We supply indoor drone-soccer sets to schools, clubs and families. We need a caged soccer-ball quadcopter: a flying ball with four rotors inside a protective cage, sold with our own handset.

1. Size: 20 cm class. The ball must pass a 200 ± 2 mm gauge. A flat to stand on may cut at most 20 mm off the sphere.
2. Mass: no more than 170 g ready to fly.
3. Flight: 0.09 h (5.4 minutes) of hover on a charge, at 36 W. The supply is 7.4 V nominal, to suit our balance charger.
4. Agility: full throttle lifts at least 1.7 times the weight, with rotors at 17,000 rpm.
5. Knocks: it survives a 1.5 m drop on a hard floor. Nothing may touch a blade when two balls meet at 2 m/s.
6. Battery: players change it at the pitch side, by hand, without tools. It must fit only one way round.
7. Team colour: a light that is seen from above and from the sides.
8. Camera: a forward picture in flight, from a module of up to 2 g.
9. Control: 2.4 GHz, 60 m range in a hall. The rotors stop on the handset's command and on loss of signal.
10. Environment: indoor halls, 10 to 35 °C.
11. Repair: a club helper can replace a broken cage, or a propeller, with simple hand tools and no soldering.
12. Volume and price: 30,000 a year. This is a cheap product, and cost matters at every step.

The maker is a consumer-goods firm with its own toolroom, moulding presses and assembly lines. It can also call on suppliers of machining, sheet metal, castings, printed parts, rubber, foam, circuit boards, motors, battery packs and fasteners.

**Design reasoning**

**What has to fit in the ball, and what it must lift**

The gauge fixes the outside at 200 mm, so everything else is a fight for room and grams. I start from 130 g as the design mass, but a tally of the pieces comes nearer 149 g, so I size for that. It weighs 0.149 × 9.81 = 1.46 N, or 0.37 N a rotor in hover. A 1.5 m drop brings 1.46 × 1.5 = 2.2 J.

Hover power falls as the rotors grow. A 69 mm disc has 0.00374 m² and needs at the least 0.37^1.5 / √(2 × 1.2 × 0.00374) = 2.4 W to lift its share. I estimate 3.9 mN·m at 12,000 rpm, or 4.9 W at the shaft, which is believable for steep little blades. A common 51 mm propeller would need 69/51 times the power: about 49 W in place of 36 W, and only 4 minutes of flight. So I take the bigger one.

It just fits. The motors stand at ±41 mm, 58 mm from the ball's axis. The tips reach 58 + 34.5 = 92.5 mm, which leaves nearly 6 mm to the inside of the shell, 13 mm between neighbouring rotors and 5.5 mm to a 36 mm dome in the middle.

Thrust goes with speed squared, so 17,000 rpm gives (17/12)² = 2.0 times hover thrust, and takes 7.8 mN·m. A 1303 outrunner gives 5 mN·m lasting and 8 in a burst. Hover is comfortable; full throttle has almost nothing in hand and is for bursts only. Direct drive needs 3.9 / 2.1 = 1.9 A a motor in hover. A geared brushed motor would add a gear pair and brushes to wear, four times over.

The energy is 36 W × 0.09 h = 3.24 Wh, or 0.44 Ah at 7.4 V. Using 80% of the charge, I need 0.55 Ah: two pouch cells, together 22 × 50 × 13 mm.

**A cage in two halves**

Hoops or strips laced into a ball need little tooling, but at 30,000 a year the handwork decides against them. Two moulded halves in impact-grade polypropylene bend rather than shatter, and close with ten screws. The shell is 1.6 mm thick. Each window's sides are formed where core and cavity shut on each other, so the mould needs no slides. The 90 mm polar openings have a stiff rim, and the lower rim is the foot.

A flat seam at the equator would run a hoop across the large windows there, and nothing but screws would stop the halves turning. I let the seam zigzag 15 mm above and below the equator, along struts that the football pattern has anyway. Its flanks aim at the ball's centre, so the halves centre each other. Each half gives 3.3 mm to a level seam strut. Ten pairs of tabs sit on the level stretches, and 1.7 × 6.5 mm thread-forming screws go in from below.

**From the cage to the motors**

The five low tabs hold the tips of a single frame, on a 192 mm circle. A carbon plate that wide would be mostly waste from a 200 mm sheet, and would still need lead guides and a body. I mould the frame in PA6: a square body, four arms, a ring and five spokes. The ring, 1.5 mm thick and 5.4 mm tall, joins the motor pods and shares a hit among the spokes and arms. The two front spokes stop at the ring, because an arm leaves it only 9° away; the other three run on to the body. The tongues are 3.4 mm thick and fill their pockets, and a hole in each tongue lets the boss of the cage screw there pass through.

The arms are channels open underneath, 7 mm wide, with ribs that pinch the three motor leads. The pod roof is 2.4 mm, so an M2 × 4 screw enters 1.6 mm of the motor's 2 mm base and can't reach the windings.

The propellers are PA6, which fills the 0.65 mm blade edges more readily than polycarbonate. A 1.43 mm bore presses on the 1.5 mm shaft. Two pegs in the bell's holes take the torque: 7.8 mN·m over 5 mm is 1.6 N each. One dimple on arm and propeller means anticlockwise, two clockwise.

**Body, battery and light**

An ABS deck and an ABS lower body clamp the frame's square between them with four screws. Their bosses stay 0.15 mm apart, so the rims grip first.

The pack could sit on top, but the light needs that place. It goes underneath and slides out at the nose, through the cage window there. That window's lower sill is 50.1 mm below the centre at its inner edge, and the pack's underside is at 49.75. The case and cap are flame-retardant PC-ABS, welded together. The cells have about 12% to swell at the narrow end. A fingertip on the cap's ribs drops a latch, and an ear on each side gives a grip. The contacts lie 1.2 mm off the middle and the latch is on top, so the pack fits one way only. The contacts also bring out the tap between the cells, for the balance charger.

The flight board, 36 mm square, floats on four silicone grommets and carries the radio and four motor controllers. I expect it to shed about 2.5 W in hover, and vents in the tail and floor let the rotors draw air past it. Six colour LEDs on a round board shine through a milky polycarbonate dome, held by three hooks.

The camera stands in a tray behind the nose wall, its lens tilted up 15°. Its axis clears the ring by over 5 mm and passes under the seam. The aerial, a 29 mm whip, lies under the tail spoke, away from the motor leads. No wire crosses to the cage.

At this volume every plastic piece is injection moulded. Only the lower body and the battery cap need a slide. Motors, cells, connectors, camera, lenses, grommets and screws are bought; the foam pads are die cut.

**Putting it together, and taking it apart**

The battery plug and aerial leads are soldered to the board on the bench. Board and plug go into the lower body, then the plug's cover, then the frame with its motors. Camera and plugs follow, then the deck with light and dome, and four screws from below. The propellers are pressed on with a pin under each shaft, through the hole in the pod. The aircraft is laid in the lower cage half, the upper half goes on, and ten screws close it. For repair, those ten come out again; the propellers then pull off.

**Against the brief**

- Gauge: met as drawn, 200 mm; mould shrinkage must be trimmed in to hold ± 2 mm. Flat: met, 11.5 mm of the 20 mm allowed.
- Mass: met, about 149 g against 170 g, though above my 130 g starting figure.
- Hover: 0.55 × 7.4 × 0.8 / 36 = 0.09 h. This and the 36 W are to be tested, with cage and frame strengthened as below. Supply: met, 7.4 V.
- Lift: about 2.0 times the weight at 17,000 rpm; to be tested.
- Drop: missed as drawn, and my main worry. A linear estimate takes the slim struts and spokes past yield. Before release both need a stronger section, to be found by a large-deflection calculation with the seam as stiff as the bump below demands, and then proved by drop tests.
- Bump at 2 m/s: missed. I estimate that a seam strut reaches a blade at 1.1 to 1.5 m/s, and a ball seated in a rear window just touches one. That is the price of open windows and large rotors; the controllers are to cut a stalled motor, but only after the blow. With (2 / 1.1)² = 3.3 times the stiffness at the same gap a strut would still just reach a blade, so before release the seam struts must be 4 times as stiff, good for 1.1 × √4 = 2.2 m/s and to be tested, and the rear windows must keep a ball out. These and the stronger spokes add grams, and hover has none to spare, so the other mouldings must lose as many; a stiffer cage also passes on a harder blow in a drop. None of this is in the model yet: it still has the slim struts and spokes, the open rear windows and the other mouldings at their full weight.
- Battery, one way round: met. Changing it by hand: to be tested, as the latch's ribs lie about 70 mm inside the cage, behind the ring, and the pack clears the window's sill by only 0.35 mm. A hand there is near the blades, so I give the firmware a start lock: once the rotors have stopped, and with each new pack, it holds them in reset until the handset sends a start command.
- Team colour: the dome stands on top; brightness to be tested.
- Camera: 2 g, met, with 2 g as the limit. The ring crosses the lower part of the picture and the lattice all of it; whether it is good enough is to be tested.
- Range and stopping: to be tested. One line resets all four controllers, but the firmware is still to be written.
- Heat and cold: the motion sensor should run 30 to 40 K over the air, so up to 75 °C in a 35 °C hall, against its limit of 85 °C. That relies on the rotors' draught; to be tested with a thermocouple. At 10 °C the cells give less, so the hover time must be measured there too.
- Repair: met for the cage, with a screwdriver. To be tested for a propeller: I estimate up to 75 N to press it on, and pulling it off loads the ring that holds the motor's shaft.
- Volume: the processes suit 30,000 a year. Price: not costed yet; moulds, bought parts and assembly must be priced before release.

design.py (build123d, millimetres) builds the pieces and their assembly, and ends with product, the parts list, where each made piece names the folder of its shop programs. Its other words: bodies: what moves as one, the first standing still; joins: how the copies of a body hold; joints: a tree, each at 0 in the pose drawn; after: joints that move first; holds_by: the pair that keeps a setting, or hand, or load; stops: copies that meet at the end of a range; cables: drawn only; order: each copy with the way it comes from, and how far; show: about six seconds of the product at work; comes_out: pulls right out; limbs: a latch, tab or flap that bends as part of its piece; yearly: how many are made in a year; spec: the ratings, loads, sizes and flows of such a product; drives: what moves each axis; balances: it walks, flies, swims or balances; tolerances: datums, sizes and fits that matter, by piece. Part 1 of 2:

FILE: design.py
"""Caged soccer-ball quadcopter, 20 cm class. The nose points to +y."""

import functools
import math

from build123d import *


# Cage. All heights count from the centre of the ball.
BALL_R = 100
SHELL = 1.6
POLE_HOLE, POLE_RIM_W, POLE_RIM_H = 90, 2, 2.4
POLE_Z = 88.5  # the lower rim is the foot
SEAM_Z = 15  # the seam zigzags this far above and below the equator
SEAM_STRUT = 3.3  # each half's share of a level seam strut, and of a tab
SEAM_TURN = 13  # half the angle of a level stretch of the seam
HIGH, LOW = 90, -90  # bearing of the first high tab and of the first low tab
SILL = math.degrees(math.acos((SEAM_Z + SEAM_STRUT) / BALL_R))
BELT_SILL = math.degrees(math.acos((SEAM_STRUT - SEAM_Z) / BALL_R))
# Corners of one side of each window: angle from the pole, angle from the window's middle, radius
CROWN_WINDOW = [(33, 34.1, 2), (40.8, 34.4, 3), (57.2, 12.4, 3)]
PENTAGON_WINDOW = [(42.8, 0, 3), (56.4, 20.7, 3), (60.8, 20.7, 3), (SILL, 12.1, 3)]
BELT_WINDOW = [(59.3, 12.2, 3), (74.3, 20.2, 5), (83.5, 20.2, 5), (BELT_SILL, 12.7, 3)]
TAB_X, TAB_W, TAB_R = 89.5, 24.5, 1.5
POCKET_W, POCKET_H, POCKET_END, POCKET_RIB = 20, 1.7, 96.2, 1.2
CAGE_SCREW_X = 92.6
CAGE_PILOT = 1.2  # 0.7 d, for polypropylene
SOCKET_DEPTH, HEAD_PAD_D, HEAD_PAD_H = 1.4, 5.6, 1.2  # each boss reaches into the lower tab, for 2 d of full thread

# Mouldings and their screws
DRAFT, SHUT_DRAFT, DEEP_DRAFT = 1, 3, 0.6
WALL = 1.2
PLAY, LEAD_IN = 0.15, 0.3
BOSS, PILOT, CLEAR = 3.8, 1.35, 2.1  # for 1.7 mm thread-forming screws
SCREW_D, SHORT_SCREW, LONG_SCREW = 1.7, 5, 6.5

# Frame
FRAME_TOP = -SEAM_Z + POCKET_H
FRAME_PARTING = FRAME_TOP - WALL
SPLIT_Z = -23  # where frame and lower body meet
BODY, BODY_R, BODY_WALL = 42, 2.5, 1.3
MOTOR_XY = 41
MOTOR_R = MOTOR_XY * math.sqrt(2)
ARM_W, POD_D = 7, 16
POD_ROOF = 2.4  # the motor's screws end 0.4 inside its base and 0.7 under its coils
MARK_D, MARK_DEPTH, MARK_PITCH, MARK_X = 1.2, 0.35, 2.4, 41  # dimples pair each propeller with its arm: one anticlockwise, two clockwise
MOTOR_LEAD_D, ARM_RIBS, LEAD_SLOT = 0.8, (35, 45), 2.2  # ribs that pinch the three motor leads
SLIT_W, SLIT_ROOT, SLIT_BEARING = 1.1, 4.1, 135  # the leads slip into the pod sideways, with their plug on, on the side away from the front spokes
RING_R, RING_T, RING_TOP, RING_BOTTOM = 57.5, 1.5, -13.9, -19.3
SPOKE_W, SPOKE_BOTTOM, INNER_SPOKE_BOTTOM = 7.4, -18.8, -17.8
RING_WINDOW, TIP_WINDOW, WINDOW_W = (52.5, 56.7), (81.5, 85.8), 4.6
GUSSET = 3.5
CROSS_WALL = 2.4  # carries a hit from the ring's window into the inner spoke
SPOKES = [LOW + 72 * k for k in range(5)]
INNER_SPOKES = {LOW: 6.2, LOW + 72: 4.6, LOW + 288: 4.6}  # widths of the three that run on to the body
LENS_Z, LENS_D = -18, 5
LENS_TILT = 15  # upward, so that it looks between the ring and the cage's seam, and level in forward flight
CAMERA_W, CAMERA_L, CAMERA_H = 8, 9, 8
CAMERA_FOAM = (6, 7, 1)  # the deck squeezes it by 0.3
CAMERA_LEDGE, CAMERA_SEAT_TOP = 0.9, -19
CAMERA_OVERHANG = 2.2  # the ledges end this far short of the tray's back, which stands clear over the processor and its crystal
LAMP_X, LAMP_D = 8, 3
LAMP_WAIST, LAMP_FLANGE = 2.4, 3.6
WHIP_D, WHIP_L, WHIP_Z, WHIP_RIBS = 1.1, 29, -16.1, (25, 36, 47)  # the aerial lies under the tail spoke
VENT_X, VENT_W, VENT_TOP = 10, 6, -19.5
DUCT_W, DUCT_TOP = 6, -27.8

# Deck and dome
DECK_TOP = FRAME_TOP + WALL
DOME_R, DOME_WALL = 18, 1.2
PANEL_R, PANEL_RISE = 16, 0.15  # faintly pillowed football panels
PANELS = [(0, 0)] + [(37.4, 36 + 72 * k) for k in range(5)] + [(63.4, 72 * k) for k in range(5)]
HOOK_W, HOOK_L, BARB, HOOK_PLAY, HOOK_BEARING = 4, 8, 0.6, 0.2, 60
BODY_SCREWS = [(x, y) for x in (-17, 17) for y in (-6.5, 6.5)]
BOSS_JOINT_Z, BODY_SCREW_Z = -24.2, -27
BOSS_SHORT = 0.15  # the rims grip the frame before the bosses meet
LIGHT_SCREWS = [(0, -7.5), (0, 7.5)]
LIGHT_BOARD_D, LIGHT_BOARD_T, LIGHT_LED_R = 30, 0.8, 11.3

# Lower body and battery
BODY_BOTTOM = -31
BAY_W, BAY_REAR, BAY_BOTTOM = 28.2, -37, -49.8
PLINTH_W, PLINTH_H = 21.4, 1
BAY_WINDOW_W, BAY_WINDOWS, BAY_GATE_Y = 18, [(-27, -7), (-1, 17)], -4  # in the floor
FLOOR_WINDOW = 9  # half the width of the square opening under the board
FLOOR_VENT_X, FLOOR_VENT_L, FLOOR_VENT_PITCH = (15.2, 18.2), 5, 13  # cooling air for the board, beside the bay
PACK_Z = -39.8
TUNNEL_W, TUNNEL_H, TUNNEL_END = 25.6, 17.6, -29.2
PACK_WALL, PACK_FRONT = 0.9, 32
CELLS = (22, 50, 13)  # two pouch cells of size 652250; the case leaves them 12% to swell at its narrow end
PROTECTOR = (21.4, 1.2, 13)  # their protection board
CELL_PAD = (16, 12, 2.5)  # foam at each end of the cells, squeezed by a quarter
CONTACTS, CONTACT_Z, CONTACT_PITCH = 4, -41, 2.5  # off the middle, so that the pack fits one way only
PLUG_W, PLUG_H = 16, 6.4
SOCKET_W, SOCKET_H, SOCKET_L, SOCKET_NOSE_H, SOCKET_OUT, SOCKET_BARB = 12.2, 6, 4, 4, 1.5, 0.5
COVER_SCREWS = [(-10.2, -33), (10.2, -33)]
LATCH_W, LATCH_T, LATCH_TOP, LATCH_ROOT = 10, 1.1, -27.1, 30.8
LATCH_TIP, LATCH_CATCH, LATCH_BARB, LATCH_PLAY = 16.6, 18.65, 1, 0.3
LATCH_PRESS = 5.8  # degrees
THUMB_W, THUMB_RIBS = 8, {23.2: 3.4, 25.3: 2.4, 27.4: 1}  # place and height of the ribs that a fingertip presses
EAR_OUT, EAR_H, EAR_T = 2, 11, 1.4  # on each side of the cap, for finger and thumb to pull by
PACK_TRAVEL = 53

# Flight board
BOARD, BOARD_T, BOARD_TOP, BOARD_R = 36, 1, -24, 3  # it sways 0.65 sideways and 0.4 upward on its grommets before it meets anything
BOARD_HOLES = [(x, y) for x in (-12.75, 12.75) for y in (-12.75, 12.75)]  # the 25.5 mm flight-controller pattern
BOARD_HOLE, NOTCH_W = 3.5, 5.4
GROMMET_D, GROMMET_LIP, LIP_SQUEEZE = 5, 1, 0.2
SHOULDER_D, SHOULDER_H, BOARD_THREAD = 2.5, BOARD_T + 2 * (GROMMET_LIP - LIP_SQUEEZE), 3.8
POST_TOP = BOARD_TOP - (BOARD_T + SHOULDER_H) / 2
HPI = dict(pins=3, pitch=2, end=2, width=4.7, height=6, mated=8)  # TE HPI 2.0, top entry
SH3 = dict(pins=3, pitch=1, end=1.5, width=2.9, height=4.3, mated=6.3)  # JST SH, top entry
SH2 = dict(SH3, pins=2)
PLUG_GRIP = 0.04
MOTOR_PINS_X, MOTOR_SOCKET_Y, HPI_ROW = 11.2, 4.55, 0.6
LIGHT_SOCKET, CAMERA_SOCKET, LIGHT_LEAD_Y, LIGHT_LEAD_PITCH = (-4.2, -11.25), (4, -11.25), -3, 1.8
POWER_X, POWER_Y, POWER_HOLE = 1.8, -15.9, 1.3
BAROMETER = (7.7, 11.7)
AERIAL_CORE, AERIAL_SCREEN, AERIAL_HOLES = (-8.1, 13.75), (-8.1, 15.3), (0.5, 0.7)
FOAM_W, FOAM_L, FOAM_T, FOAM_SQUEEZE = 4.5, 5.5, 4, 1

# Motor 1303: heights count from its mounting face
MOTOR_BASE_D, MOTOR_BASE_H, MOTOR_PCD, MOTOR_PILOT = 15, 2, 9, 4.6
TUBE_D, TUBE_TOP = 5, 6.4
BEARING_D, BEARING_H, SHAFT_D = 4, 1.2, 1.5  # 681X
STATOR_D, STATOR_Z, STACK, TEETH, MAGNETS = 13, 3, 3, 9, 12
BELL_D, BELL_BOTTOM, BELL_TOP, BELL_WEB = 16.4, 2.4, 8.8, 1.7
SHAFT_TOP = 12.3
T_MOUNT = 5  # the bell's two M2 holes, as on stock motors

# Propeller: heights count from the top of the bell
PROP_D, BLADES = 69, 4
HUB_D, HUB_TOP, HUB_BOTTOM, HUB_MOUTH, HUB_DRAFT = 19.6, 2, -5.5, 14.4, 1.5
HUB_BORE, HUB_SPOKE_W = 16.8, 1.7
PROP_BOSS_D, PROP_BOSS_H = 4.4, 2.5
SHAFT_GRIP, BORE_BAND = 0.07, (-0.035, 0.03)  # the grip alone holds the propeller down against its thrust, also when the nylon is damp and warm
PEG_D, PEG_L = 1.45, 1.2
BLADE_EDGE, BLADE_NOSE = 0.65, 0.18
# Along a blade: radius, leading edge ahead of the radius, trailing edge behind it, height of the middle, angle of attack, thickness
BLADE = [(7, 3.6, 3.6, -2, 32, 1.3), (14, 5.2, 4.8, -2, 29, 1.2), (21, 5.9, 5.2, -2, 26, 1.1), (28, 5, 5, -2, 24, 1), (35, 2.6, 4.6, -2, 22, 0.9)]
# Rotors: x, y, hand (1 anticlockwise from above), bearing of the first blade
ROTORS = {"front right": (1, 1, -1, 33), "rear right": (1, -1, 1, 53), "rear left": (-1, -1, -1, 88), "front left": (-1, 1, 1, 67)}

ON_BASE = (Align.CENTER, Align.CENTER, Align.MIN)
INSIDE = BODY / 2 - BODY_WALL
RIM = BODY / 2 - (FRAME_PARTING - SPLIT_Z) * math.tan(math.radians(DRAFT))
FLOOR_Z = BODY_BOTTOM + WALL
CAMERA_FRONT = INSIDE - 0.25


def polar(radius, bearing):
    return radius * math.cos(math.radians(bearing)), radius * math.sin(math.radians(bearing))


MOTOR_BOLTS = [polar(MOTOR_PCD / 2, 90 * k) for k in range(4)]


def lean(height, draft=DRAFT):
    return abs(height) * math.tan(math.radians(draft))


def oblong(x0, x1, y0, y1, radius=0):
    with BuildSketch() as plan:
        with Locations(((x0 + x1) / 2, (y0 + y1) / 2)):
            Rectangle(abs(x1 - x0), abs(y1 - y0))
        if radius:
            fillet(plan.vertices(), radius)
    return plan.sketch


def square(half, radius=0):
    return oblong(-half, half, -half, half, radius)


def disc(d, x=0, y=0):
    with BuildSketch() as plan:
        with Locations((x, y)):
            Circle(d / 2)
    return plan.sketch


def drafted(plan, wide, narrow, draft=DRAFT):
    """The plan, full size at height wide, drawn in by the draft toward height narrow."""
    with BuildPart() as prism:
        extrude(plan, abs(narrow - wide), taper=draft)
    return Pos(0, 0, wide) * (prism.part if narrow > wide else prism.part.mirror(Plane.XY))


def along_y(plan, wide, narrow, z, draft=DEEP_DRAFT):
    """The same along y, with its middle at height z."""
    return Pos(0, 0, z) * Rot(-90, 0, 0) * drafted(plan, wide, narrow, draft)


def pilot_hole(x, y, mouth, floor, d=PILOT):
    countersink = drafted(disc(d + 2 * LEAD_IN, x, y), mouth, mouth + math.copysign(0.6, floor - mouth), 35)
    return drafted(disc(d + 0.05, x, y), mouth, floor, 0.5) + countersink


def hand_marks(hand, x, top):
    """Dimples side by side in a face at height top."""
    return [drafted(disc(MARK_D, x, y), top, top - MARK_DEPTH, 20) for y in ((0,) if hand > 0 else (-MARK_PITCH / 2, MARK_PITCH / 2))]


def round_five(start):
    return PolarLocations(0, 5, start)


# Cage

def on_ball(tilt, turn, radius=BALL_R):
    p, t = math.radians(tilt), math.radians(turn)
    return Vector(math.sin(p) * math.cos(t), math.sin(p) * math.sin(t), math.cos(p)) * radius


@functools.cache
def window(kind):
    """The cone that cuts a window. A sill is level, so its cone starts from the axis at that height."""
    corners, apex_z, level_edge = {"crown": (CROWN_WINDOW, 0, CROWN_WINDOW[-1][0]),
                                   "pentagon": (PENTAGON_WINDOW, SEAM_Z + SEAM_STRUT, None),
                                   "belt": (BELT_WINDOW, SEAM_STRUT - SEAM_Z, BELT_WINDOW[0][0])}[kind]
    apex = Vector(0, 0, apex_z)
    ring = corners + [(tilt, -turn, radius) for tilt, turn, radius in reversed(corners) if turn]
    axis = (on_ball((corners[0][0] + corners[-1][0]) / 2, 0) - apex).normalized()
    with BuildPart() as cone:
        for reach in (0.6 * BALL_R, 1.3 * BALL_R):
            plane = Plane(apex + axis * reach, x_dir=(0, 1, 0), z_dir=axis)

            def flat(tilt, turn):
                ray = on_ball(tilt, turn) - apex
                return plane.to_local_coords(apex + ray * (reach / ray.dot(axis)))

            with BuildSketch(plane) as outline:
                with BuildLine():
                    for a, b in zip(ring, ring[1:] + ring[:1]):
                        if a[0] == b[0] == level_edge:
                            ThreePointArc(flat(*a[:2]), flat(level_edge, 0), flat(*b[:2]))
                        else:
                            Line(flat(*a[:2]), flat(*b[:2]))
                make_face()
                for tilt, turn, radius in ring:
                    fillet(outline.vertices().sort_by_distance(flat(tilt, turn))[0], radius * reach / BALL_R)
        loft(ruled=True)
    return cone.part


@functools.cache
def seam_tooth():
    """One tooth of the zigzag seam. Its flanks aim at the ball's centre, so the halves centre each other."""
    swing = math.degrees(math.asin(SEAM_Z / BALL_R))
    flank = on_ball(90 + swing, SEAM_TURN).cross(on_ball(90 - swing, 36 - SEAM_TURN))
    with BuildPart() as tooth:
        for x in (0.8 * BALL_R, 1.2 * BALL_R):
            low, high = (-(flank.X * x + flank.Z * z) / flank.Y for z in (-SEAM_Z, SEAM_Z))
            with BuildSketch(Plane.YZ.offset(x)):
                Polygon((-low, -SEAM_Z), (low, -SEAM_Z), (high, SEAM_Z), (-high, SEAM_Z), align=None)
        loft(ruled=True)
    return tooth.part


def tab(seam):
    with BuildSketch() as plan:
        add(oblong(TAB_X, 1.1 * BALL_R, -TAB_W / 2, TAB_W / 2, TAB_R))
        Circle(BALL_R - SHELL - 0.3, mode=Mode.INTERSECT)
    faces = (seam, seam + SEAM_STRUT)
    return drafted(plan.sketch, *(faces if seam < 0 else faces[::-1]), SHUT_DRAFT)


def tab_pockets(seam):
    """A seat for the spoke's tongue, and a cell each side of it."""
    seat = SPOKE_W / 2 + PLAY
    cells = [(-seat, seat), (seat + POCKET_RIB, POCKET_W / 2), (-POCKET_W / 2, -seat - POCKET_RIB)]
    return [drafted(oblong(TAB_X - 2, POCKET_END, *cell, 0.4), seam, seam + POCKET_H) for cell in cells]


@functools.cache
def cage_blank():
    """The lattice of one half with solid tabs, pole upward."""
    with BuildPart() as cage:
        with Locations((0, 0, SEAM_Z)):
            Cylinder(1.1 * BALL_R, POLE_Z - SEAM_Z, align=ON_BASE)
        with round_five(LOW):
            add(seam_tooth())
        Sphere(BALL_R, rotation=(0, 0, HIGH), mode=Mode.INTERSECT)
        Sphere(BALL_R - SHELL, rotation=(0, 0, HIGH), mode=Mode.SUBTRACT)
        add(drafted(disc(POLE_HOLE + 2 * POLE_RIM_W), POLE_Z - 0.7, POLE_Z - POLE_RIM_H, 20))
        add(drafted(disc(POLE_HOLE + 0.2), POLE_Z - 4, POLE_Z, 2), mode=Mode.SUBTRACT)
        with round_five(LOW):
            add([window("crown"), window("belt")], mode=Mode.SUBTRACT)
        with round_five(HIGH):
            add(window("pentagon"), mode=Mode.SUBTRACT)
        for start, seam in ((HIGH, SEAM_Z), (LOW, -SEAM_Z)):
            with round_five(start):
                add(tab(seam))
    return cage.part


@functools.cache
def cage_half():
    with BuildPart() as cage:
        add(cage_blank())
        for start, seam in ((HIGH, SEAM_Z), (LOW, -SEAM_Z)):
            with round_five(start):
                add(tab_pockets(seam), mode=Mode.SUBTRACT)
    return cage.part


def make_upper_cage():
    with BuildPart() as cage:
        add(cage_half())
        # The screws' holes pass through the high tabs, and are blind in the low ones
        for start, seam, skin in ((HIGH, SEAM_Z, 0), (LOW, -SEAM_Z, 0.8)):
            mouth = seam - POCKET_H - SOCKET_DEPTH
            with round_five(start):
                add(drafted(disc(BOSS, CAGE_SCREW_X), seam + POCKET_H, mouth))
                add(pilot_hole(CAGE_SCREW_X, 0, mouth, seam + SEAM_STRUT - skin, CAGE_PILOT), mode=Mode.SUBTRACT)
    return cage.part


def make_lower_cage():
    with BuildPart() as cage:
        add(cage_half())
        for start, seam in ((HIGH, SEAM_Z), (LOW, -SEAM_Z)):
            floor, seat = seam + POCKET_H + SOCKET_DEPTH, seam + SEAM_STRUT + HEAD_PAD_H
            with round_five(start):
                add(drafted(disc(HEAD_PAD_D, CAGE_SCREW_X), seam + SEAM_STRUT, seat, SHUT_DRAFT))
                add(drafted(disc(BOSS + 2 * PLAY, CAGE_SCREW_X), seam + POCKET_H, floor, 5), mode=Mode.SUBTRACT)
                add(drafted(disc(CLEAR, CAGE_SCREW_X), floor, seat), mode=Mode.SUBTRACT)
    return cage.part


# Frame

def parted(plan, top, bottom):
    """Drafted both ways from the frame's parting line."""
    return [drafted(plan, FRAME_PARTING, top), drafted(plan, FRAME_PARTING, bottom)]


def channel(x0, x1, width, bottom, roof=FRAME_PARTING):
    """The room under an arm or spoke of that width."""
    half = width / 2 - WALL + lean(roof - bottom)
    return drafted(oblong(x0, x1, -half, half), bottom, roof)


def arch(x, z, d, y0, y1, mouth, draft=SHUT_DRAFT):
    """A round-ended notch through a wall that stands between y0 and y1, open toward the height mouth."""
    way = math.copysign(1, mouth - z)
    side, drop = d / 2 * math.cos(math.radians(draft)), -way * d / 2 * math.sin(math.radians(draft))
    foot = side + lean(mouth - z - drop, draft)
    with BuildPart() as notch:
        with BuildSketch(Plane.XZ.offset(-y1)):
            with BuildLine():
                ThreePointArc((x - side, z + drop), (x, z - way * d / 2), (x + side, z + drop))
                Polyline((x + side, z + drop), (x + foot, mouth), (x - foot, mouth), (x - side, z + drop))
            make_face()
        extrude(amount=y1 - y0, dir=(0, -1, 0))
    return notch.part


def frame_opening():
    """The room inside the body's four walls."""
    return drafted(square(INSIDE + lean(FRAME_PARTING - SPLIT_Z + 6), BODY_R - WALL + 0.2), SPLIT_Z - 6, FRAME_TOP)


def camera_seat_outline(bottom):
    return drafted(oblong(-CAMERA_W / 2 - 1.7, CAMERA_W / 2 + 1.7, CAMERA_FRONT - CAMERA_L - 1.55, INSIDE + 1, 0.8), FRAME_TOP, bottom, SHUT_DRAFT)


def camera_seat():
    """A tray behind the nose wall, open above and below: the camera stands on two ledges, and its upper half is in the air."""
    floor, half, back = LENS_Z - CAMERA_H / 2, CAMERA_W / 2 + 0.1, CAMERA_FRONT - CAMERA_L - 0.1
    with BuildPart() as tray:
        add(camera_seat_outline(SPLIT_Z))
        with BuildSketch(Plane.YZ):
            Polygon((0, FRAME_TOP), (0, CAMERA_SEAT_TOP), (INSIDE - 4.5, CAMERA_SEAT_TOP), (INSIDE - 1, FRAME_TOP), align=None)
        extrude(amount=CAMERA_W, both=True, mode=Mode.SUBTRACT)
    rooms = [drafted(oblong(-half, half, back, CAMERA_FRONT + 0.1), floor, FRAME_TOP, -DRAFT),
             drafted(oblong(CAMERA_LEDGE - half, half - CAMERA_LEDGE, back + 0.1, CAMERA_FRONT, 0.4), SPLIT_Z, floor, SHUT_DRAFT),
             drafted(oblong(-CAMERA_W, CAMERA_W, back - 2 * WALL, back + CAMERA_OVERHANG), SPLIT_Z, floor, SHUT_DRAFT)]
    return tray.part, rooms


def top_notches():
    """Open upward and closed by the deck: for the lens at the nose, and for the aerial at the tail."""
    lens = arch(0, LENS_Z, LENS_D + 0.8, INSIDE - 1, BODY / 2 + 1, FRAME_TOP) & drafted(oblong(-LENS_D, LENS_D, INSIDE - 2, BODY / 2 + 0.4), FRAME_TOP, SPLIT_Z, SHUT_DRAFT)
    return [lens, drafted(oblong(-WHIP_D / 2 - 0.35, WHIP_D / 2 + 0.35, -BODY / 2 - 0.7, -INSIDE + 1), FRAME_TOP, WHIP_Z - WHIP_D / 2 - 0.2, SHUT_DRAFT)]


def whip_ribs():
    """Across the tail spoke's channel, each with a seat for the aerial."""
    half, bottom = INNER_SPOKES[LOW] / 2 - 0.6, INNER_SPOKE_BOTTOM + 0.4
    return [drafted(oblong(-half, half, -y - 0.5, -y + 0.5), RING_TOP - WALL, bottom) - arch(0, WHIP_Z, WHIP_D + 0.06, -y - 1, -y + 1, bottom) for y in WHIP_RIBS]


def spoke(bearing):
    """The spoke for that bearing, along +x with its tongue for a tab, and its rooms. Three run on inside the ring."""
    inner_w, tip_window, skew = INNER_SPOKES.get(bearing), bearing == LOW, math.radians((bearing + 45) % 90 - 45)
    root, shoulder, tongue_bottom = RING_WINDOW[0] - CROSS_WALL if inner_w else RING_R - 0.7, TAB_X - 2 * PLAY, FRAME_TOP - 2 * POCKET_H
    with BuildPart() as solid:
        add(parted(oblong(root, shoulder, -SPOKE_W / 2, SPOKE_W / 2), FRAME_TOP, SPOKE_BOTTOM))
        add(parted(oblong(TAB_X - 2, POCKET_END - PLAY, -SPOKE_W / 2, SPOKE_W / 2, 1), FRAME_TOP, tongue_bottom))
        if inner_w:
            add(parted(oblong(BODY / 2 - 3, root + 1, -inner_w / 2, inner_w / 2), RING_TOP, INNER_SPOKE_BOTTOM))
            with BuildSketch(mode=Mode.PRIVATE) as gusset:
                reach = SPOKE_W / 2 + GUSSET
                Polygon((RING_R - 0.4, -reach), (RING_R + reach - 0.4, 0), (RING_R - 0.4, reach), align=None)
            add(parted(gusset.sketch, RING_TOP, FRAME_PARTING - 1))
    rooms = [channel(RING_R + RING_T / 2 + 0.1, shoulder - WALL, SPOKE_W, SPOKE_BOTTOM)]
    rooms += [drafted(disc(BOSS + 0.5 + 2 * lean(face - FRAME_PARTING), CAGE_SCREW_X), face, FRAME_PARTING) for face in (FRAME_TOP, tongue_bottom)]
    if inner_w:
        wall = (BODY + inner_w * abs(math.sin(skew))) / 2 / math.cos(skew)
        rooms += [channel(wall + 0.1, root, inner_w + 0.2, SPOKE_BOTTOM, RING_TOP - WALL), channel(RING_WINDOW[0] - 0.2, RING_WINDOW[1] + 0.1, SPOKE_W - 0.2, SPOKE_BOTTOM)]
    spans = [RING_WINDOW] * bool(inner_w) + [TIP_WINDOW] * tip_window
    return solid.part, rooms + [drafted(oblong(*span, -WINDOW_W / 2, WINDOW_W / 2), FRAME_TOP, FRAME_PARTING) for span in spans]


def arm(side, hand):
    """One arm of the right (1) or left side along +x with its motor pod, and its rooms."""
    with BuildPart() as solid:
        add(parted(oblong(BODY / 2, MOTOR_R, -ARM_W / 2, ARM_W / 2), FRAME_TOP, SPLIT_Z))
        add(parted(disc(POD_D, MOTOR_R), FRAME_TOP, SPLIT_Z))
    with BuildPart() as rooms:
        add(channel(BODY / 2, MOTOR_R, ARM_W, SPLIT_Z))
        add(drafted(disc(POD_D - 2 * WALL + 2 * lean(FRAME_PARTING - SPLIT_Z), MOTOR_R), SPLIT_Z, FRAME_PARTING))
        add([drafted(oblong(x - 0.5, x + 0.5, way * LEAD_SLOT / 2, way * ARM_W / 2), FRAME_PARTING, SPLIT_Z + 1) for x in ARM_RIBS for way in (-1, 1)], mode=Mode.SUBTRACT)
        # Motor seat: a thicker roof with four M2 on a 9 mm circle, the pilot, and the leads' slit
        add(drafted(disc(POD_D - WALL, MOTOR_R), FRAME_PARTING, FRAME_TOP - POD_ROOF), mode=Mode.SUBTRACT)
        slit = Rot(0, 0, -side * SLIT_BEARING) * oblong(SLIT_ROOT, POD_D / 2 + 1, -SLIT_W / 2, SLIT_W / 2, 0.4)
        for hole in [disc(2.3, x, y) for x, y in MOTOR_BOLTS] + [disc(MOTOR_PILOT + 0.2), slit]:
            with Locations((MOTOR_R, 0)):
                add([drafted(hole, FRAME_PARTING, end, -DRAFT) for end in (FRAME_TOP, SPLIT_Z if hole is slit else FRAME_TOP - POD_ROOF)])
    return solid.part, [rooms.part, *hand_marks(hand, MARK_X, FRAME_TOP)]


def make_frame():
    spokes = [(bearing, spoke(bearing)) for bearing in SPOKES]
    arms = [(math.degrees(math.atan2(y, x)), arm(x, hand)) for x, y, hand, _ in ROTORS.values()]
    tray, tray_rooms = camera_seat()
    with BuildPart() as frame:
        with BuildSketch(Plane.XZ):
            Polygon(*[(RING_R + side * (RING_T / 2 - lean(z - FRAME_PARTING)), z)
                      for side, heights in ((1, (RING_BOTTOM, FRAME_PARTING, RING_TOP)), (-1, (RING_TOP, FRAME_PARTING, RING_BOTTOM))) for z in heights], align=None)
        revolve(axis=Axis.Z)
        add(parted(square(BODY / 2, BODY_R), FRAME_TOP, SPLIT_Z))
        for limbs in (spokes, arms):
            add([Rot(0, 0, bearing) * solid for bearing, (solid, _) in limbs])
            add([Rot(0, 0, bearing) * room for bearing, (_, rooms) in limbs for room in rooms], mode=Mode.SUBTRACT)
        # Tongue that closes the power leads' notch in the lower body
        add(drafted(oblong(-DUCT_W / 2 + PLAY, DUCT_W / 2 - PLAY, -RIM, -INSIDE + 0.5), SPLIT_Z, DUCT_TOP))
        add(frame_opening(), mode=Mode.SUBTRACT)
        add([tray, *whip_ribs()])
        add(tray_rooms, mode=Mode.SUBTRACT)
        # Nose: lens and two lamps. Tail: two vents that the tail lights shine through
        notches = top_notches()
        for side in (-1, 1):
            notches.append(arch(side * LAMP_X, SPLIT_Z, LAMP_WAIST + PLAY, INSIDE - 1, BODY / 2 + 1, SPLIT_Z - 1))
            notches.append(drafted(oblong(side * VENT_X - VENT_W / 2, side * VENT_X + VENT_W / 2, -BODY / 2 - 1, -INSIDE + 1), SPLIT_Z, VENT_TOP, SHUT_DRAFT))
        add(notches, mode=Mode.SUBTRACT)
    return frame.part


# Deck and dome

def deck_openings():
    """Slots for the dome's hooks, and the hole for the light lead."""
    slot = drafted(oblong(DOME_R - DOME_WALL - BARB - 0.2, DOME_R + 0.15, -HOOK_W / 2 - 0.2, HOOK_W / 2 + 0.2), DECK_TOP, FRAME_TOP)
    lead = drafted(oblong(LIGHT_SOCKET[0] - 3.2, LIGHT_SOCKET[0] + 3.2, LIGHT_LEAD_Y - 2, LIGHT_LEAD_Y + 1.6, 0.8), DECK_TOP, FRAME_TOP)
    return [Rot(0, 0, HOOK_BEARING + 120 * k) * slot for k in range(3)] + [lead]


def light_screw_holes():
    return [pilot_hole(x, y, DECK_TOP, DECK_TOP - SHORT_SCREW) for x, y in LIGHT_SCREWS]


def make_deck():
    lip = INSIDE - 0.1
    with BuildPart() as deck:
        add(drafted(square(BODY / 2 - lean(WALL), BODY_R), FRAME_TOP, DECK_TOP, SHUT_DRAFT))
        chamfer(deck.edges().group_by(Axis.Z)[-1], 0.4)
        # Lips that enter the frame
        add([drafted(oblong(x - 2, x + 2, side * lip, side * (lip - WALL)), FRAME_TOP, FRAME_TOP - 1.5, SHUT_DRAFT) for x, side in ((-3.5, -1), (12, -1), (12, 1))])
        add([drafted(oblong(side * lip, side * (lip - WALL), y - 1.5, y + 1.5), FRAME_TOP, FRAME_TOP - 1.5, SHUT_DRAFT) for side in (-1, 1) for y in (-11.5, 11.5)])
        for x, y in BODY_SCREWS:
            add(drafted(disc(BOSS + 0.1, x, y), FRAME_TOP, BOSS_JOINT_Z + BOSS_SHORT, DEEP_DRAFT))
            add(pilot_hole(x, y, BOSS_JOINT_Z + BOSS_SHORT, FRAME_TOP - 0.5), mode=Mode.SUBTRACT)
        add([drafted(disc(BOSS, x, y), FRAME_TOP, DECK_TOP - SHORT_SCREW - 1) for x, y in LIGHT_SCREWS])
        add(light_screw_holes(), mode=Mode.SUBTRACT)
        with PolarLocations(0, 3, HOOK_BEARING):
            add(drafted(oblong(DOME_R + 0.15, DOME_R + 1.3, -HOOK_W / 2 - 0.5, HOOK_W / 2 + 0.5), FRAME_TOP, DECK_TOP - HOOK_L + HOOK_PLAY, DEEP_DRAFT))
        add(deck_openings(), mode=Mode.SUBTRACT)
        # A tongue that closes the notch over the lens, and a tube that presses the barometer's foam
        add(drafted(oblong(-LENS_D / 2 - 0.35, LENS_D / 2 + 0.35, INSIDE + 0.05, BODY / 2 - PLAY), FRAME_TOP, FRAME_TOP - 1.6, SHUT_DRAFT))
        foam_top = BOARD_TOP + FOAM_T - FOAM_SQUEEZE
        add(drafted(disc(4, *BAROMETER), FRAME_TOP, foam_top, DEEP_DRAFT))
        add(drafted(disc(1.8, *BAROMETER), foam_top, FRAME_TOP, DEEP_DRAFT), mode=Mode.SUBTRACT)
    return deck.part


def hook_wedge(inner, outer, bottom):
    return drafted(oblong(inner, outer, -HOOK_W / 2, HOOK_W / 2), 0, bottom, SHUT_DRAFT)


def make_dome():
    inner, outer = DOME_R - DOME_WALL, DOME_R - PANEL_RISE
    with BuildPart() as panel:
        with Locations((0, 0, DOME_R - PANEL_R)):
            Sphere(PANEL_R)
        split(bisect_by=Plane.XY.offset(outer - 1.8))
    with BuildPart() as hook:
        with BuildSketch(Plane.XZ):
            Polygon((inner, 0), (inner + 0.1, -HOOK_L - 1.8), (DOME_R - 0.1, -HOOK_L - 1.8), (DOME_R + BARB + 0.1, -HOOK_L - 0.4),
                    (DOME_R + BARB + 0.1, -HOOK_L), (DOME_R + 0.05, -HOOK_L), (outer, 0), align=None)
        revolve(axis=Axis.Z)
        add(hook_wedge(-DOME_R - 3, -DOME_R + 3, -HOOK_L - 2), mode=Mode.INTERSECT)
    with BuildPart() as dome:
        Sphere(outer, arc_size1=0, align=ON_BASE, rotation=(0, 0, 20))
        for tilt, bearing in PANELS:
            add(Rot(0, 0, bearing) * Rot(0, tilt, 0) * panel.part)
        Sphere(inner, rotation=(0, 0, 20), mode=Mode.SUBTRACT)
        with PolarLocations(0, 3, 180 + HOOK_BEARING):
            add(hook.part)
    return dome.part


# Lower body

def tunnel(grow, radius, front, rear):
    """The battery's tapered tunnel, or what lies that far outside or inside it."""
    grow += lean(front - BODY / 2, DEEP_DRAFT)
    return along_y(oblong(-TUNNEL_W / 2 - grow, TUNNEL_W / 2 + grow, -TUNNEL_H / 2 - grow, TUNNEL_H / 2 + grow, radius), front, rear, PACK_Z)


def bay_tunnel(front):
    return tunnel(0, 2 + lean(front - BODY / 2, DEEP_DRAFT), front, TUNNEL_END)


def latch_window(front):
    half_w, half_h = (size + lean(front - LATCH_CATCH - LATCH_PLAY, SHUT_DRAFT) for size in (LATCH_W / 2 + 0.3, 1.35))
    return along_y(oblong(-half_w, half_w, -half_h, half_h), front, LATCH_CATCH - 0.2, LATCH_TOP - LATCH_T, SHUT_DRAFT)


def plug_rooms():
    """The room down which the battery plug slides, the slot for its blades and the pack's socket, and the tunnel's open top under the cover."""
    slot = SOCKET_W / 2 + SOCKET_BARB + 0.25
    return [drafted(oblong(-PLUG_W / 2 - 0.3, PLUG_W / 2 + 0.3, BAY_REAR + 1.3, TUNNEL_END - 1.2, 0.3), BODY_BOTTOM, BAY_BOTTOM + WALL, DEEP_DRAFT),
            drafted(oblong(-slot - 0.2, slot + 0.2, TUNNEL_END - 2, -BODY / 2 - 1.5), BODY_BOTTOM, CONTACT_Z - PLUG_H / 2),
            drafted(oblong(0.5 - TUNNEL_W / 2, TUNNEL_W / 2 - 0.5, TUNNEL_END + 0.1, -BODY / 2 - 0.05), BODY_BOTTOM, BODY_BOTTOM - 3, SHUT_DRAFT)]


def cover_screw_holes():
    return [pilot_hole(x, y, BODY_BOTTOM, BODY_BOTTOM - SHORT_SCREW + 0.4) for x, y in COVER_SCREWS]


def underside_pockets():
    """Seats for the heads of the body screws, and cores under the bosses of the cover's screws."""
    return ([drafted(disc(3.8, x, y), BODY_BOTTOM, BODY_SCREW_Z) for x, y in BODY_SCREWS]
            + [drafted(oblong(side * (PLUG_W / 2 + 1.2), side * (BAY_W / 2 - 1.35), BAY_REAR + 1.3, TUNNEL_END - 1.1, 1), BAY_BOTTOM - PLINTH_H, BODY_BOTTOM - SHORT_SCREW - 0.6, DEEP_DRAFT) for side in (-1, 1)])


def make_lower_body():
    foot, rib = RIM + lean(SPLIT_Z - BODY_BOTTOM), INSIDE + 0.05
    with BuildPart() as body:
        add(drafted(square(foot, BODY_R), BODY_BOTTOM, SPLIT_Z))
        add(drafted(square(RIM - WALL, BODY_R - WALL), SPLIT_Z, FLOOR_Z), mode=Mode.SUBTRACT)
        add(drafted(oblong(-BAY_W / 2, BAY_W / 2, BAY_REAR, foot, 1), BODY_BOTTOM, BAY_BOTTOM))
        # The plinth is a rim that is open at the nose
        add(drafted(oblong(-PLINTH_W / 2, PLINTH_W / 2, BAY_REAR + lean(BODY_BOTTOM - BAY_BOTTOM) + 0.05, BAY_WINDOWS[1][1] + 2), BAY_BOTTOM, BAY_BOTTOM - PLINTH_H))
        add(drafted(oblong(WALL - PLINTH_W / 2, PLINTH_W / 2 - WALL, BAY_REAR + 1.5, BODY / 2), BAY_BOTTOM - PLINTH_H, BAY_BOTTOM), mode=Mode.SUBTRACT)
        add(drafted(disc(4, 0, BAY_GATE_Y), BAY_BOTTOM, BAY_BOTTOM - PLINTH_H, 10))  # the sprue is cut flush with this pad
        add(plug_rooms(), mode=Mode.SUBTRACT)
        add(drafted(oblong(-0.6, 0.6, BAY_REAR + 0.8, TUNNEL_END - 0.6), BAY_BOTTOM + WALL, CONTACT_Z - PLUG_H / 2))
        add(cover_screw_holes(), mode=Mode.SUBTRACT)
        # Posts for the board, and bosses for the body screws
        add([drafted(disc(BOSS + 0.5, x, y), FLOOR_Z, POST_TOP) for x, y in BOARD_HOLES])
        add([pilot_hole(x, y, POST_TOP, BODY_BOTTOM + 0.9) for x, y in BOARD_HOLES], mode=Mode.SUBTRACT)
        for x, y in BODY_SCREWS:
            add([drafted(disc(6, x, y), FLOOR_Z, BODY_SCREW_Z + 1), drafted(disc(BOSS + 0.3, x, y), BODY_SCREW_Z + 1, BOSS_JOINT_Z)])
            add(drafted(disc(CLEAR + 0.1, x, y), BOSS_JOINT_Z, BODY_SCREW_Z), mode=Mode.SUBTRACT)
        add(underside_pockets(), mode=Mode.SUBTRACT)
        with PolarLocations(0, 2), GridLocations(0, FLOOR_VENT_PITCH, 1, 3):
            add(drafted(oblong(*FLOOR_VENT_X, -FLOOR_VENT_L / 2, FLOOR_VENT_L / 2, 1), FLOOR_Z, BODY_BOTTOM, SHUT_DRAFT), mode=Mode.SUBTRACT)
        add(drafted(square(FLOOR_WINDOW, 2), FLOOR_Z, BODY_BOTTOM - 1, SHUT_DRAFT), mode=Mode.SUBTRACT)
        # Ribs that enter the frame
        ribs = [oblong(side * rib, side * (rib - 1), -1.5, 1.5) for side in (-1, 1)]
        ribs += [oblong(x - 1.2, x + 1.2, side * rib, side * (rib - 1)) for x in (-14.6, 14.6) for side in (-1, 1)]
        add([drafted(plan, FLOOR_Z, SPLIT_Z + 1.4, DEEP_DRAFT) for plan in ribs])
        # Seats for the lamps' lenses, notch for the power leads
        add([arch(side * LAMP_X, SPLIT_Z, LAMP_WAIST + PLAY, INSIDE - 1, BODY / 2 + 1, SPLIT_Z + 1) for side in (-1, 1)], mode=Mode.SUBTRACT)
        add(drafted(oblong(-DUCT_W / 2 - PLAY, DUCT_W / 2 + PLAY, -BODY / 2 - 1, -INSIDE + 1), SPLIT_Z, FLOOR_Z), mode=Mode.SUBTRACT)
        add([drafted(oblong(-BAY_WINDOW_W / 2, BAY_WINDOW_W / 2, *span, 2), BAY_BOTTOM, BAY_BOTTOM + 3, SHUT_DRAFT) for span in BAY_WINDOWS], mode=Mode.SUBTRACT)
        # The wall is thicker where the latch catches
        face = LATCH_CATCH + LATCH_PLAY - lean(LATCH_TOP - FLOOR_Z)
        add(drafted(oblong(-LATCH_W / 2 - 1, LATCH_W / 2 + 1, face, RIM - 0.5), FLOOR_Z, SPLIT_Z - 0.4))
        add([bay_tunnel(BODY / 2 + 1), latch_window(BODY / 2 + 1)], mode=Mode.SUBTRACT)
    return body.part


def cover_duct():
    return drafted(oblong(-DUCT_W / 2, DUCT_W / 2, BAY_REAR + 2.2, -BODY / 2 + 1), BODY_BOTTOM, DUCT_TOP, SHUT_DRAFT)


def cover_blank():
    front = -BODY / 2 - 0.1
    with BuildPart() as cover:
        add(drafted(oblong(-BAY_W / 2, BAY_W / 2, BAY_REAR, front, 1), BODY_BOTTOM, FLOOR_Z, SHUT_DRAFT))
        add(drafted(oblong(-DUCT_W / 2 - WALL, DUCT_W / 2 + WALL, BAY_REAR + 1, front), BODY_BOTTOM, DUCT_TOP + WALL, SHUT_DRAFT))
    return cover.part


def make_plug_cover():
    with BuildPart() as cover:
        add(cover_blank())
        add(cover_duct(), mode=Mode.SUBTRACT)
        # Two ribs hold the plug down
        add([drafted(oblong(side * (PLUG_W / 2 - 2.3), side * (PLUG_W / 2 - 1), BAY_REAR + 1.6, TUNNEL_END - 1.5), BODY_BOTTOM, CONTACT_Z + PLUG_H / 2) for side in (-1, 1)])
        add([drafted(disc(CLEAR + 0.1, x, y), BODY_BOTTOM, FLOOR_Z) for x, y in COVER_SCREWS], mode=Mode.SUBTRACT)
    return cover.part


# Battery

PACK_REAR, CASE_MOUTH = TUNNEL_END + 0.3, PACK_FRONT - 1.1
CAP_W, CAP_H = TUNNEL_W + 2.3, TUNNEL_H + 2.3
PROTECTOR_REAR = PACK_REAR + PACK_WALL + SOCKET_L
CELLS_REAR = (PROTECTOR_REAR + PROTECTOR[1] + CASE_MOUTH - CELLS[1]) / 2


def case_blank():
    with BuildPart() as case:
        add(tunnel(-PLAY, 2.4, CASE_MOUTH, PACK_REAR))
        chamfer(case.edges().group_by(Axis.Y)[0], LEAD_IN)
    return case.part


def make_battery_case():
    with BuildPart() as case:
        add(case_blank())
        add(tunnel(-PLAY - PACK_WALL, 1.4, CASE_MOUTH, PACK_REAR + PACK_WALL), mode=Mode.SUBTRACT)
        # Two ribs guide the socket and bear the protection board; the socket snaps into the window
        half_h, rib = TUNNEL_H / 2 - 1.1, SOCKET_W / 2 + SOCKET_BARB + 0.1
        add([along_y(oblong(side * rib, side * (rib + 1), -half_h, half_h), PACK_REAR + PACK_WALL, PROTECTOR_REAR, PACK_Z) for side in (-1, 1)])
        half_w, half_h = SOCKET_W / 2 + 0.15, SOCKET_NOSE_H / 2 + 0.15
        add(along_y(oblong(-half_w, half_w, -half_h, half_h), PACK_REAR + PACK_WALL, PACK_REAR, CONTACT_Z, SHUT_DRAFT), mode=Mode.SUBTRACT)
    return case.part


def cap_blank():
    with BuildPart() as cap:
        add(along_y(oblong(-CAP_W / 2, CAP_W / 2, -CAP_H / 2, CAP_H / 2, 3), BODY / 2, PACK_FRONT, PACK_Z))
    return cap.part


def latch_width():
    return along_y(oblong(-LATCH_W / 2, LATCH_W / 2, -6, 6), LATCH_CATCH, PACK_FRONT, LATCH_TOP, 2.2)


def make_battery_cap():
    top = PACK_Z + CAP_H / 2
    rise = lean(PACK_FRONT - LATCH_CATCH, DEEP_DRAFT)
    with BuildPart() as latch:
        with BuildSketch(Plane.YZ):
            Polygon((PACK_FRONT, top - 0.5), (PACK_FRONT, LATCH_TOP), (LATCH_CATCH, LATCH_TOP + rise), (LATCH_CATCH, LATCH_TOP + rise - LATCH_T),
                    (LATCH_ROOT, LATCH_TOP - LATCH_T), (LATCH_ROOT, top + rise), (BODY / 2, top), (BODY / 2, top - 0.5), align=None)
        extrude(amount=LATCH_W, both=True)
        add(latch_width(), mode=Mode.INTERSECT)
        with BuildSketch(Plane.YZ):
            under, crest = LATCH_TOP + rise - LATCH_T, LATCH_TOP + rise + LATCH_BARB
            Polygon((LATCH_CATCH, under), (LATCH_CATCH, under + LATCH_T), (LATCH_CATCH - lean(LATCH_BARB), crest), (LATCH_CATCH - 0.4, crest - 0.05), (LATCH_TIP, under + 0.7), (LATCH_TIP, under + 0.05), align=None)
        extrude(amount=LATCH_W / 2, both=True)
        add([drafted(oblong(-THUMB_W / 2, THUMB_W / 2, y - 0.55, y + 0.55, 0.3), LATCH_TOP - 0.1, LATCH_TOP + height) for y, height in THUMB_RIBS.items()])
    with BuildPart() as cap:
        add(cap_blank())
        add(latch.part)
        add(along_y(oblong(-CAP_W / 2 - EAR_OUT, CAP_W / 2 + EAR_OUT, -EAR_H / 2, EAR_H / 2, 1.5), BODY / 2, BODY / 2 + EAR_T, PACK_Z, SHUT_DRAFT))
        half_w, half_h = TUNNEL_W / 2 + 0.1, TUNNEL_H / 2 + 0.1
        add(along_y(oblong(-half_w, half_w, -half_h, half_h, 2), BODY / 2, CASE_MOUTH, PACK_Z), mode=Mode.SUBTRACT)
    return cap.part


def make_cells():
    with BuildPart() as cells:
        with BuildSketch(Plane.XZ.offset(-CELLS_REAR)):
            for z in (-1, 1):
                with Locations((0, PACK_Z + z * (CELLS[2] / 4 - 0.1))):
                    RectangleRounded(CELLS[0], CELLS[2] / 2 + 0.2, 1.6)
        extrude(amount=-CELLS[1])
    return cells.part


def make_protector():
    """The pack's board, with its switches and its fuse on the side away from the cells."""
    with BuildPart() as board:
        with BuildSketch(Plane.XZ.offset(-PROTECTOR_REAR)):
            with Locations((0, PACK_Z)):
                RectangleRounded(PROTECTOR[0], PROTECTOR[2], 1)
        extrude(amount=-PROTECTOR[1])
        with BuildSketch(Plane.XZ.offset(-PROTECTOR_REAR)):
            with Locations((0, PACK_Z + 4.2)), GridLocations(4.2, 0, 3, 1):
                Rectangle(3.3, 3.3)
        extrude(amount=1)
    return board.part


def make_cell_pad():
    return foam_pad(*CELL_PAD)


def contact_blades(grow=0):
    with BuildPart() as blades:
        with Locations((0, TUNNEL_END + 1.2, CONTACT_Z)), GridLocations(CONTACT_PITCH, 0, CONTACTS, 1):
            Box(0.6 + grow, 5.4 + 2 * grow, 2.6 + grow)
    return blades.part


def make_battery_plug():
    with BuildPart() as plug:
        with BuildSketch(Plane.XY.offset(CONTACT_Z - PLUG_H / 2)):
            add(oblong(-PLUG_W / 2, PLUG_W / 2, BAY_REAR + 1.5, TUNNEL_END - 1.4))
        extrude(amount=PLUG_H)
        add(contact_blades())
    return plug.part


def make_battery_socket():
    """Its shoulders bear on the inside of the case's wall, and the barbs of its two latch arms on the outside."""
    side, nose, arm_t = SOCKET_W / 2, PACK_REAR - SOCKET_OUT + 0.1, 0.7
    with BuildPart() as socket:
        with BuildSketch(Plane.XY.offset(CONTACT_Z)):
            Polygon((0, nose), (side - 0.2, nose), (side + SOCKET_BARB, PACK_REAR - 0.3), (side + SOCKET_BARB, PACK_REAR - 0.05), (side, PACK_REAR - 0.05),
                    (side, PROTECTOR_REAR), (0, PROTECTOR_REAR), align=None)
            add(oblong(side - arm_t - SOCKET_BARB, side - arm_t, nose, PROTECTOR_REAR - 0.8), mode=Mode.SUBTRACT)
            mirror(about=Plane.YZ)
        extrude(amount=SOCKET_NOSE_H / 2, both=True)
        with Locations((0, PROTECTOR_REAR - SOCKET_L / 2, CONTACT_Z)):
            Box(SOCKET_W - 2 * (arm_t + SOCKET_BARB), SOCKET_L, SOCKET_H)
        add(contact_blades(0.06), mode=Mode.SUBTRACT)
    return socket.part


# Motor

def make_motor_base():
    with BuildPart() as base:
        with BuildSketch():
            Circle(MOTOR_BASE_D / 2)
            with Locations(MOTOR_BOLTS):
                Circle(1, mode=Mode.SUBTRACT)
            with PolarLocations(5.2, 3, SLIT_BEARING + 90, 270):
                Circle(1.2, mode=Mode.SUBTRACT)  # air holes
        extrude(amount=MOTOR_BASE_H)
        Cylinder(TUBE_D / 2, TUBE_TOP, align=ON_BASE)
        with Locations((0, 0, -0.8)):
            Cylinder(MOTOR_PILOT / 2, 0.8, align=ON_BASE)
        chamfer(base.edges().group_by(Axis.Z)[0], 0.2)
        Cylinder(1.6, 3 * TUBE_TOP, mode=Mode.SUBTRACT)
        with Locations((0, 0, 0), (0, 0, TUBE_TOP)):
            Cylinder(BEARING_D / 2, 2 * BEARING_H, mode=Mode.SUBTRACT)
    return base.part


def make_motor_bearing():
    with BuildPart() as bearing:
        Cylinder(BEARING_D / 2, BEARING_H, align=ON_BASE)
        Cylinder(SHAFT_D / 2 + 0.02, 3 * BEARING_H, mode=Mode.SUBTRACT)
    return bearing.part


def make_motor_stator():
    with BuildPart() as stator:
        with BuildSketch(Plane.XY.offset(STATOR_Z)):
            Circle(STATOR_D / 2)
            Circle(STATOR_D / 2 - 0.5, mode=Mode.SUBTRACT)
            with PolarLocations(STATOR_D / 2, TEETH, 180 / TEETH):
                Rectangle(2, 1, mode=Mode.SUBTRACT)
            with PolarLocations(4.6, TEETH):
                Rectangle(3.2, 1.1)
            Circle(3.2)
            Circle(TUBE_D / 2, mode=Mode.SUBTRACT)
        extrude(amount=STACK)
    return stator.part


def make_motor_winding():
    with BuildPart() as coil:
        with BuildSketch(Plane.YZ.offset(3.5)):
            with Locations((0, STATOR_Z + STACK / 2)):
                RectangleRounded(2.4, STACK + 1.4, 0.7)
                Rectangle(1.1, STACK, mode=Mode.SUBTRACT)
        extrude(amount=2.3)
    with BuildPart() as winding:
        with BuildSketch(Plane.XY.offset(STATOR_Z - 0.6)):  # the links from coil to coil
            Circle(4)
            Circle(3.3, mode=Mode.SUBTRACT)
        extrude(amount=0.5)
        with PolarLocations(0, TEETH):
            add(coil.part)
    return winding.part


def make_motor_magnets():
    with BuildPart() as magnets:
        with BuildSketch(Plane.XY.offset(STATOR_Z - 0.2)):
            Circle(BELL_D / 2 - 0.5)
            Circle(STATOR_D / 2 + 0.25, mode=Mode.SUBTRACT)
            with PolarLocations(STATOR_D / 2 + 0.25, MAGNETS):
                Rectangle(1.5, 0.5, mode=Mode.SUBTRACT)
        extrude(amount=STACK + 0.4)
    return magnets.part

def make_motor_bell():
    with BuildPart() as bell:
        with BuildSketch(Plane.XY.offset(BELL_TOP - BELL_WEB)) as web:
            Circle(6.5)
            Circle(T_MOUNT / 2 + 1.5, mode=Mode.SUBTRACT)
            with PolarLocations(0, 2, 0, 180):
                Rectangle(BELL_D, 1.5, mode=Mode.SUBTRACT)
            with PolarLocations(5.9, 4):
                Circle(1.3, mode=Mode.SUBTRACT)
            windows = web.sketch_local
            Circle(BELL_D / 2)
            add(windows, mode=Mode.SUBTRACT)
            with PolarLocations(5.9, 4):
                Circle(0.6, mode=Mode.SUBTRACT)  # for balancing
            with PolarLocations(T_MOUNT / 2, 2):
                Circle(1, mode=Mode.SUBTRACT)  # M2
        extrude(amount=BELL_WEB)
        with BuildSketch(Plane.XY.offset(BELL_BOTTOM)):
            Circle(BELL_D / 2)
            Circle(BELL_D / 2 - 0.5, mode=Mode.SUBTRACT)
        extrude(amount=BELL_TOP - BELL_WEB - BELL_BOTTOM)
        chamfer(bell.edges().group_by(Axis.Z)[-1].sort_by(SortBy.LENGTH)[-1], 0.3)
        # Hub, shaft and the retaining ring under the lower bearing
        with BuildSketch(Plane.XZ):
            r = SHAFT_D / 2
            Polygon((0, -0.8), (r, -0.8), (r, -0.4), (1.3, -0.4), (1.3, -0.05), (r, -0.05), (r, TUBE_TOP + 0.05), (1.2, TUBE_TOP + 0.05), (1.2, BELL_TOP),
                    (r, BELL_TOP), (r, SHAFT_TOP - 0.2), (r - 0.2, SHAFT_TOP), (0, SHAFT_TOP), align=None)
        revolve(axis=Axis.Z)
    return bell.part


# Propeller

def blade_edges(row, hand):
    """Leading edge, middle and trailing edge of a section's camber line, as (y, z)."""
    _, ahead, behind, z, attack, _ = row
    half = (ahead + behind) / 2
    rise, middle = half * math.tan(math.radians(attack)), (ahead - behind) / 2
    return Vector(hand * ahead, z + rise), Vector(hand * middle, z + 0.08 * half), Vector(-hand * behind, z - rise)


def under_blade(hand, past=0.5):
    """All that lies under a blade's camber line: the lower half of the mould forms it."""
    with BuildPart() as under:
        for row in BLADE:
            lead, middle, trail = blade_edges(row, hand)
            lead, trail = lead + Vector(hand * past, 0), trail - Vector(hand * past, 0)
            low = HUB_BOTTOM - 1
            with BuildSketch(Plane.YZ.offset(row[0])):
                with BuildLine():
                    ThreePointArc(lead - Vector(hand * past, 0), middle, trail + Vector(hand * past, 0))
                    Polyline(trail + Vector(hand * past, 0), trail, (trail.X - hand * lean(trail.Y - low, 5), low),
                             (lead.X + hand * lean(lead.Y - low, 5), low), lead, lead - Vector(hand * past, 0))
                make_face()
        loft()
    return under.part


def propeller(hand):
    edge, nose = Vector(0, BLADE_EDGE / 2), Vector(hand * BLADE_NOSE, 0)
    with BuildPart() as blade:
        for row in BLADE:
            lead, middle, trail = blade_edges(row, hand)
            half = Vector(0, row[5] / 2 / math.cos(math.radians(row[4])))
            with BuildSketch(Plane.YZ.offset(row[0])):
                with BuildLine():
                    ThreePointArc(lead + edge, middle + half, trail + edge)
                    ThreePointArc(trail + edge, trail - nose, trail - edge)
                    ThreePointArc(trail - edge, middle - half, lead - edge)
                    ThreePointArc(lead - edge, lead + nose, lead + edge)
                make_face()
        loft()
        Cylinder(PROP_D / 2, 20, rotation=(0, 0, 180), mode=Mode.INTERSECT)
    with BuildPart() as root:  # under each blade the hub is drafted the other way
        add(drafted(disc(HUB_D + 0.05 + 2 * lean(HUB_TOP - HUB_BOTTOM, HUB_DRAFT)), HUB_TOP, HUB_BOTTOM, HUB_DRAFT), rotation=(0, 0, 180))
        add(Pos(0, 0, 0.1) * under_blade(hand, 0.6), mode=Mode.INTERSECT)
    with BuildPart() as prop:
        add(drafted(disc(HUB_D), HUB_BOTTOM, HUB_TOP, HUB_DRAFT), rotation=(0, 0, 45))
        fillet(prop.edges().group_by(Axis.Z)[-1], 0.7)
        with PolarLocations(0, BLADES):
            add(root.part)
            add(blade.part)
        add(drafted(disc(HUB_BORE + 2 * lean(HUB_BOTTOM, DEEP_DRAFT)), HUB_BOTTOM, 0, DEEP_DRAFT), rotation=(0, 0, 45), mode=Mode.SUBTRACT)
        add(drafted(disc(HUB_BORE + 2 * LEAD_IN), HUB_BOTTOM, HUB_BOTTOM + 2 * LEAD_IN, 30), rotation=(0, 0, 45), mode=Mode.SUBTRACT)
        add(drafted(disc(HUB_MOUTH + 0.4), HUB_TOP, 0, 6), rotation=(0, 0, 45), mode=Mode.SUBTRACT)
        # A cross carries the boss, which is pressed on the 1.5 mm shaft; two pegs in the bell's T-mount holes take the torque
        with PolarLocations(0, 2, 0, 180):
            add(drafted(oblong(-HUB_MOUTH / 2 - 0.6, HUB_MOUTH / 2 + 0.6, -HUB_SPOKE_W / 2, HUB_SPOKE_W / 2), 0, HUB_TOP, SHUT_DRAFT))
        add(drafted(disc(PROP_BOSS_D), 0, PROP_BOSS_H, SHUT_DRAFT), rotation=(0, 0, 45))
        with PolarLocations(T_MOUNT / 2, 2):
            add(drafted(disc(PEG_D), 0, -PEG_L, SHUT_DRAFT))
        Cylinder((SHAFT_D - SHAFT_GRIP) / 2, PROP_BOSS_H, align=ON_BASE, mode=Mode.SUBTRACT)
        add(drafted(disc(SHAFT_D + LEAD_IN), 0, 2 * LEAD_IN, 32), mode=Mode.SUBTRACT)
        add([Rot(0, 0, 45) * mark for mark in hand_marks(hand, HUB_MOUTH / 2 + 0.95, HUB_TOP)], mode=Mode.SUBTRACT)
    return prop.part


def make_propeller_ccw():
    return propeller(1)


def make_propeller_cw():
    return propeller(-1)


# Boards and what sits on them

def board_outline():
    with BuildSketch() as outline:
        RectangleRounded(BOARD, BOARD, BOARD_R)
        with Locations([(math.copysign(BOARD / 2, x), y) for x, y in BODY_SCREWS]):
            SlotOverall(2 * (BOARD / 2 - abs(BODY_SCREWS[0][0])) + NOTCH_W, NOTCH_W, mode=Mode.SUBTRACT)
    return outline.sketch


def make_flight_board():
    with BuildPart() as board:
        extrude(board_outline(), BOARD_T)
        with Locations(BOARD_HOLES):
            Hole(BOARD_HOLE / 2)
        with Locations([(side * POWER_X, POWER_Y) for side in (-1, 1)]):
            Hole(POWER_HOLE / 2)
        for place, d in zip((AERIAL_CORE, AERIAL_SCREEN), AERIAL_HOLES):
            with Locations(place):
                Hole(d / 2)
    return board.part


def make_light_board():
    with BuildPart() as board:
        with BuildSketch():
            Circle(LIGHT_BOARD_D / 2)
            with Locations(LIGHT_SCREWS):
                Circle(CLEAR / 2, mode=Mode.SUBTRACT)
        extrude(amount=LIGHT_BOARD_T)
    return board.part


def make_grommet():
    with BuildPart() as grommet:
        with BuildSketch(Plane.XZ):
            bore, neck, lip = SHOULDER_D / 2, BOARD_HOLE / 2, GROMMET_D / 2
            Polygon((bore, -GROMMET_LIP), (lip, -GROMMET_LIP), (lip, 0), (neck, 0), (neck, BOARD_T), (lip, BOARD_T),
                    (lip, BOARD_T + GROMMET_LIP), (bore, BOARD_T + GROMMET_LIP), align=None)
        revolve(axis=Axis.Z)
    return grommet.part


def foam_pad(width, length, thickness):
    with BuildPart() as foam:
        with BuildSketch():
            RectangleRounded(width, length, 1)
        extrude(amount=thickness)
    return foam.part


def make_foam():
    return foam_pad(FOAM_W, FOAM_L, FOAM_T)


def make_camera_foam():
    return foam_pad(*CAMERA_FOAM)


def make_plug(pins, pitch, end, width, height, mated):
    """A crimp housing with its key rib, as it stands in its socket."""
    length = (pins - 1) * pitch + 2 * end
    with BuildPart() as plug:
        with BuildSketch(Plane.XY.offset(1.2)):
            Rectangle(length - 1, width - 1)
            with Locations((0, width / 2 - 0.5)):
                Rectangle(pitch, 1)
        extrude(amount=height - 1.2)
        with BuildSketch(Plane.XY.offset(height)):
            Rectangle(length - 0.2, width - 0.6)
        extrude(amount=mated - height)
    return plug.part


def make_socket(pins, pitch, end, width, height, mated):
    with BuildPart() as socket:
        Box((pins - 1) * pitch + 2 * end, width, height, align=ON_BASE)
        add(make_plug(pins, pitch, end - PLUG_GRIP / 2, width - PLUG_GRIP, height, mated), mode=Mode.SUBTRACT)
    return socket.part


def make_camera():
    """Its lens stands out of the front face along +y, tilted up."""
    tip = Plane(origin=(0, BODY / 2 - BODY_WALL / 2 - CAMERA_FRONT, 0), x_dir=(1, 0, 0), z_dir=(0, *polar(1, LENS_TILT))).offset(1.6)
    with BuildPart() as camera:
        Box(CAMERA_W, CAMERA_L, CAMERA_H, align=(Align.CENTER, Align.MAX, Align.CENTER))
        with BuildSketch(tip):
            Circle(LENS_D / 2)
        extrude(amount=-4)
        with BuildSketch(tip):
            Circle(1.7)
        extrude(amount=-0.5, taper=45, mode=Mode.SUBTRACT)
    return camera.part


def make_lamp_lens():
    """Its waist lies in the nose wall, between frame and lower body; the LED behind it is on the flight board."""
    inner, outer, r = RIM - WALL - 0.1, RIM + 0.2, LAMP_D / 2
    with BuildPart() as lens:
        with BuildSketch():
            with BuildLine():
                Polyline((0, outer + 0.8 + r), (0, inner - 0.6), (LAMP_FLANGE / 2, inner - 0.6), (LAMP_FLANGE / 2, inner), (LAMP_WAIST / 2, inner), (LAMP_WAIST / 2, outer), (r, outer), (r, outer + 0.8))
                RadiusArc((r, outer + 0.8), (0, outer + 0.8 + r), -r)
            make_face()
        revolve(axis=Axis.Y)
    return lens.part
